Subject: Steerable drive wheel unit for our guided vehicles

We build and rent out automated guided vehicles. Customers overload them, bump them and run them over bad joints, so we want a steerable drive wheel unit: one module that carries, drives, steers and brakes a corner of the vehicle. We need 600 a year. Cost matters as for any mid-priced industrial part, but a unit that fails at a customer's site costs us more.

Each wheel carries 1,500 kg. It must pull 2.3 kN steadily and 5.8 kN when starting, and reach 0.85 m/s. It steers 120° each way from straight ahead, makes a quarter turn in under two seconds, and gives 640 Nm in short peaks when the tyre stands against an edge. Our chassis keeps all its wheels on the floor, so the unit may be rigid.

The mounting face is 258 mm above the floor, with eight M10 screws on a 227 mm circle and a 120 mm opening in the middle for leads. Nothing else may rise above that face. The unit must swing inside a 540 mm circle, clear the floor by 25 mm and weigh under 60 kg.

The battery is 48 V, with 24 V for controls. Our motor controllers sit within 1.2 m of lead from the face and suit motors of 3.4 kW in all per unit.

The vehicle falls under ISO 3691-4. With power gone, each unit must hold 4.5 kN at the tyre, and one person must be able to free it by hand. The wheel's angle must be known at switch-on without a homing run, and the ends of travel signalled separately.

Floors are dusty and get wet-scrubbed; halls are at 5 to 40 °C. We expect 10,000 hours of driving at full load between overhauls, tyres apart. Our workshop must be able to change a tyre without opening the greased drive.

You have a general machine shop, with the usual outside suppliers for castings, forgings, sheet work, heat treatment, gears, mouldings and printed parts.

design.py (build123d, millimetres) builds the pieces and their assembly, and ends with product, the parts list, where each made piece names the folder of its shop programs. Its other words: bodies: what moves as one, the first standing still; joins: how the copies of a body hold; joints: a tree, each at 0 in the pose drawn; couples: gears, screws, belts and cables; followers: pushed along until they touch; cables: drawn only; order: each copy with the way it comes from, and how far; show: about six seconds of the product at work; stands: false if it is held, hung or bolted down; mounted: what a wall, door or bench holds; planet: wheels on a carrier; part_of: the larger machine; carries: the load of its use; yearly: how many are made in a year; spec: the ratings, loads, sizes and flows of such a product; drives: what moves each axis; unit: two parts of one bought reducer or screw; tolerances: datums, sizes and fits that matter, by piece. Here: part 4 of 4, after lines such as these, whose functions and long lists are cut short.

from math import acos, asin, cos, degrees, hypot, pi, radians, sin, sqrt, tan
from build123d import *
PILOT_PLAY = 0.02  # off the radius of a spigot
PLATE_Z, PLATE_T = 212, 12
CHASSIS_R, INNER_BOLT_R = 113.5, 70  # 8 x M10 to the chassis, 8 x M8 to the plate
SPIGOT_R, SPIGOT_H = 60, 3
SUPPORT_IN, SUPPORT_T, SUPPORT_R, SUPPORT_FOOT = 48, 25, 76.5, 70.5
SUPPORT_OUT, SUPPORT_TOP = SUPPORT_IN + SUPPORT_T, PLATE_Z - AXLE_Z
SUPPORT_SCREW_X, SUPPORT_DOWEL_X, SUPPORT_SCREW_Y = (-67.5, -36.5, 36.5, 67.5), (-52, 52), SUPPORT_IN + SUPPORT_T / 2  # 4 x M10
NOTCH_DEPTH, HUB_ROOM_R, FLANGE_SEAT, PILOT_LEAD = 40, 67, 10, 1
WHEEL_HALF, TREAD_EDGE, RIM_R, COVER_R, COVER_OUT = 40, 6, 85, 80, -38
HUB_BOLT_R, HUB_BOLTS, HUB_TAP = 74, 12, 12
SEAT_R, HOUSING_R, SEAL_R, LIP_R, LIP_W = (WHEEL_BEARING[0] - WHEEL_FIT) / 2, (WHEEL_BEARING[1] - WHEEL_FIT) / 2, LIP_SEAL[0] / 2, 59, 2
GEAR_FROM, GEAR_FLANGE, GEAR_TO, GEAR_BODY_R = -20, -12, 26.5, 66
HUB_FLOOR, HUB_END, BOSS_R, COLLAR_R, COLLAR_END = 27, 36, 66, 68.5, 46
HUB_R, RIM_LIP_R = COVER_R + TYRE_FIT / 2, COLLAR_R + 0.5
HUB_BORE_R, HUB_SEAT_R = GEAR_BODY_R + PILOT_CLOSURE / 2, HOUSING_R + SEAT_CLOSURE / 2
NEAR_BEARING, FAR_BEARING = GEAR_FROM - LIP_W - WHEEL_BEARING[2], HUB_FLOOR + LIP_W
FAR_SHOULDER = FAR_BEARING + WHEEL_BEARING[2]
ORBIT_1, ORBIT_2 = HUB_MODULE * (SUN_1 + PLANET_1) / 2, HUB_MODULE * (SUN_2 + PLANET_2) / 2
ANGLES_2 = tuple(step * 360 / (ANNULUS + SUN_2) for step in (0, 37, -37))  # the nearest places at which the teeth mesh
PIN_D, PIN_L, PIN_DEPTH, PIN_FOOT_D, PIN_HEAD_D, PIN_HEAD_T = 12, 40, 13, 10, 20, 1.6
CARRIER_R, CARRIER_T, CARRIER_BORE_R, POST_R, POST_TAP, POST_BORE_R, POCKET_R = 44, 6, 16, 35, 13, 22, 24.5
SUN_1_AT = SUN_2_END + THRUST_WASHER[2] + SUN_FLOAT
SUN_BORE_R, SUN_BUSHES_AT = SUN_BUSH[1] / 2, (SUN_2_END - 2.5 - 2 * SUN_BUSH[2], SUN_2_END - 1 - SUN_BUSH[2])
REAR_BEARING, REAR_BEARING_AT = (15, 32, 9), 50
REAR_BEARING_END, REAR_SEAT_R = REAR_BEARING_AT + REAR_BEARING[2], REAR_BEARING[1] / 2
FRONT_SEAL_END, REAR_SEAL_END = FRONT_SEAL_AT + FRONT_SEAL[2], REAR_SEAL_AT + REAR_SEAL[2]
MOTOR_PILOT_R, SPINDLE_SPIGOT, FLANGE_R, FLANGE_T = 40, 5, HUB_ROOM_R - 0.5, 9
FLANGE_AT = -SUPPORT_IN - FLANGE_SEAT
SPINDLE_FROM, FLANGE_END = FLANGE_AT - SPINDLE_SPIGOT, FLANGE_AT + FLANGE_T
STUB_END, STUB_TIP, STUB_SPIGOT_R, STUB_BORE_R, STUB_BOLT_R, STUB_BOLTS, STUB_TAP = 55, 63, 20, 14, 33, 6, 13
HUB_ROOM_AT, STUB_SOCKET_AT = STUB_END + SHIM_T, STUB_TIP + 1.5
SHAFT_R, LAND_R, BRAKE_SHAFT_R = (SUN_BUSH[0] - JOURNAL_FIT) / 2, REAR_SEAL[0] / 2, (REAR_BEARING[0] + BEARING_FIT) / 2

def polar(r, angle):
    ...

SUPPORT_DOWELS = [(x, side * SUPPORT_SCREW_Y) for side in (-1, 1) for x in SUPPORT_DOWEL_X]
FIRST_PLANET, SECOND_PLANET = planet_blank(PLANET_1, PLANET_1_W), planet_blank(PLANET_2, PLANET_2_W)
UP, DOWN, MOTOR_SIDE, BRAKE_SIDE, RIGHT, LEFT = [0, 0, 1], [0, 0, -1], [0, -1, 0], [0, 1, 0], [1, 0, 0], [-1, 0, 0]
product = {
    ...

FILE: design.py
    "tolerances": {
        # The faces that set the wheel's end play are held to 0.05, so that the shim takes up the rest.
        "Hub cover": {"general": "ISO 2768-mK", "datums": [[HUB_BOLT_R - 5, 0, GEAR_FROM], [COVER_R - PILOT_PLAY, 0, GEAR_FROM - 5]],
                      "features": [{"at": [HOUSING_R, 0, NEAR_BEARING + 5], "size": "JS7"}, {"at": [LIP_R + 1, 0, GEAR_FROM - LIP_W], "place": 0.05}]},
        "Ring gear": {"general": "ISO 2768-mK", "datums": [[HUB_BOLT_R - 5, 0, GEAR_FLANGE], [GEAR_BODY_R - PILOT_PLAY, 0, GEAR_TO - 5]],
                      "features": [{"at": [HUB_BOLT_R - 5, 0, GEAR_FROM], "place": 0.05}, {"at": [GEAR_BODY_R - PILOT_PLAY, 0, GEAR_TO - 5], "size": "js6"}]},
        "Hub": {"general": "ISO 2768-mK", "datums": [[HUB_BOLT_R - 5, 0, GEAR_FLANGE], [HUB_BORE_R, 0, GEAR_TO - 5]],
                "features": [{"at": [HUB_SEAT_R, 0, FAR_BEARING + 5], "size": "JS7"}, {"at": [HUB_BORE_R, 0, GEAR_TO - 5], "size": "JS7"},
                             {"at": [HUB_R, 0, GEAR_TO], "size": "js6"}, {"at": [LIP_R + 1, 0, FAR_BEARING], "place": 0.05}]},
        "Rim": {"general": "ISO 2768-mK", "datums": [[HUB_BOLT_R, 0, HUB_END], [COVER_R, 0, 0]], "features": [{"at": [COVER_R, 0, 0], "size": "JS6"}]},
        "Stub axle": {"general": "ISO 2768-mK", "datums": [[SEAT_R - 2, 0, STUB_END], [STUB_SPIGOT_R - PILOT_PLAY, 0, STUB_END + 3]],
                      "features": [{"at": [SEAT_R, 0, FAR_BEARING + 5], "size": "js7"}, {"at": [SEAT_R + 2, 0, FAR_SHOULDER], "place": 0.05},
                                   {"at": [SEAL_R, 0, STUB_END - 3], "size": "h9", "ra": 0.4}, {"at": [REAR_SEAT_R, 0, REAR_BEARING_AT + 5], "size": "H7"},
                                   {"at": [REAR_SEAT_R - 1, 0, REAR_BEARING_AT], "place": 0.05}]},
        "Spindle": {"general": "ISO 2768-mK", "datums": [[FLANGE_R - 2, 0, FLANGE_AT], [SEAT_R, 0, NEAR_BEARING + 5]],
                    "features": [{"at": [SEAT_R, 0, NEAR_BEARING + 5], "size": "js7"}, {"at": [SEAT_R + 2, 0, NEAR_BEARING], "place": 0.05},
                                 {"at": [SEAL_R, 0, FLANGE_END + 3], "size": "h9", "ra": 0.4},
                                 *[{"at": [*polar(ORBIT_2, angle), GEAR_FROM - 5], "position": 0.02} for angle in ANGLES_2]]},
        **{name: {"general": "ISO 2768-mK", "datums": [[HUB_ROOM_R + 4, 0, 0], [0, 0, bore_at], [SUPPORT_R - 1, SUPPORT_TOP, SUPPORT_T / 2]],
                  "features": [{"at": [HUB_ROOM_R - 1, 0, floor], "place": 0.05}, {"at": [SUPPORT_R - 1, SUPPORT_TOP, SUPPORT_T / 2], "place": 0.05},
                               *[{"at": [x, SUPPORT_TOP - 5, SUPPORT_T / 2], "position": 0.1} for x in SUPPORT_DOWEL_X]]}
           for name, floor, bore_at in (("Motor support", FLANGE_SEAT, FLANGE_SEAT + 5), ("Brake support", HUB_ROOM_AT - SUPPORT_IN, HUB_ROOM_AT - SUPPORT_IN + 4))},
        "Main plate": {"general": "ISO 2768-mK", "datums": [[0, INNER_BOLT_R + 15, PLATE_T], [0, SPIGOT_R, PLATE_T - 1]],
                       "features": [{"at": [0, SUPPORT_SCREW_Y, 0], "place": 0.05}, *[{"at": [x, y, PLATE_T / 2], "position": 0.1} for x, y in SUPPORT_DOWELS[::2]]]},
        **{name: {"general": "ISO 2768-mK", "features": [{"at": [blank[0][0], 0, 5], "size": "js6", "ra": 0.8}]} for name, blank in (("First planet", FIRST_PLANET), ("Second planet", SECOND_PLANET))},
        **{name: {"general": "ISO 2768-mK", "features": [{"at": [PIN_D / 2, 0, 5], "size": "h5", "ra": 0.2}]} for name in ("Carrier pin", "Planet pin")},
        "Hollow sun": {"general": "ISO 2768-mK", "features": [{"at": [SUN_BORE_R, 0, 0], "size": "H7"}]},
        "Input shaft": {"general": "ISO 2768-mK", "datums": [[LAND_R - 1.5, 0, REAR_BEARING_AT], [BRAKE_SHAFT_R, 0, REAR_BEARING_AT + 5]],
                        "features": [{"at": [SHAFT_R, 0, 0], "size": "js7", "ra": 0.4}, {"at": [BRAKE_SHAFT_R, 0, REAR_BEARING_AT + 5], "size": "js5"},
                                     {"at": [LAND_R, 0, REAR_SEAL_END], "size": "h9", "ra": 0.4}, {"at": [SHAFT_R + 2, 0, SUN_1_AT], "place": 0.05}]},
        "Carrier plate": {"general": "ISO 2768-mK", "datums": [[CARRIER_BORE_R + 2, 0, 0], [CARRIER_R, 0, CARRIER_T / 2]],
                          "features": [{"at": [*polar(ORBIT_2, angle), CARRIER_T / 2], "size": "H7", "position": 0.02} for angle in ANGLES_2]},
    },
    "stands": False,
    "mounted": ["Outer ring-1"],
    "part_of": "automated guided vehicle",
    "carries": [{"on": ["Tread-1"], "newtons": 14700, "way": UP}],
    "spec": {
        "grams": 53000,
        "volts": 48, "watts": 3400,
        "loads": [{"joint": "wheel", "newton_metres": 576}, {"joint": "steering", "newton_metres": 640}],
        "mates": [["Outer ring-1", f"PCD {2 * CHASSIS_R:g}"]],
    },
}
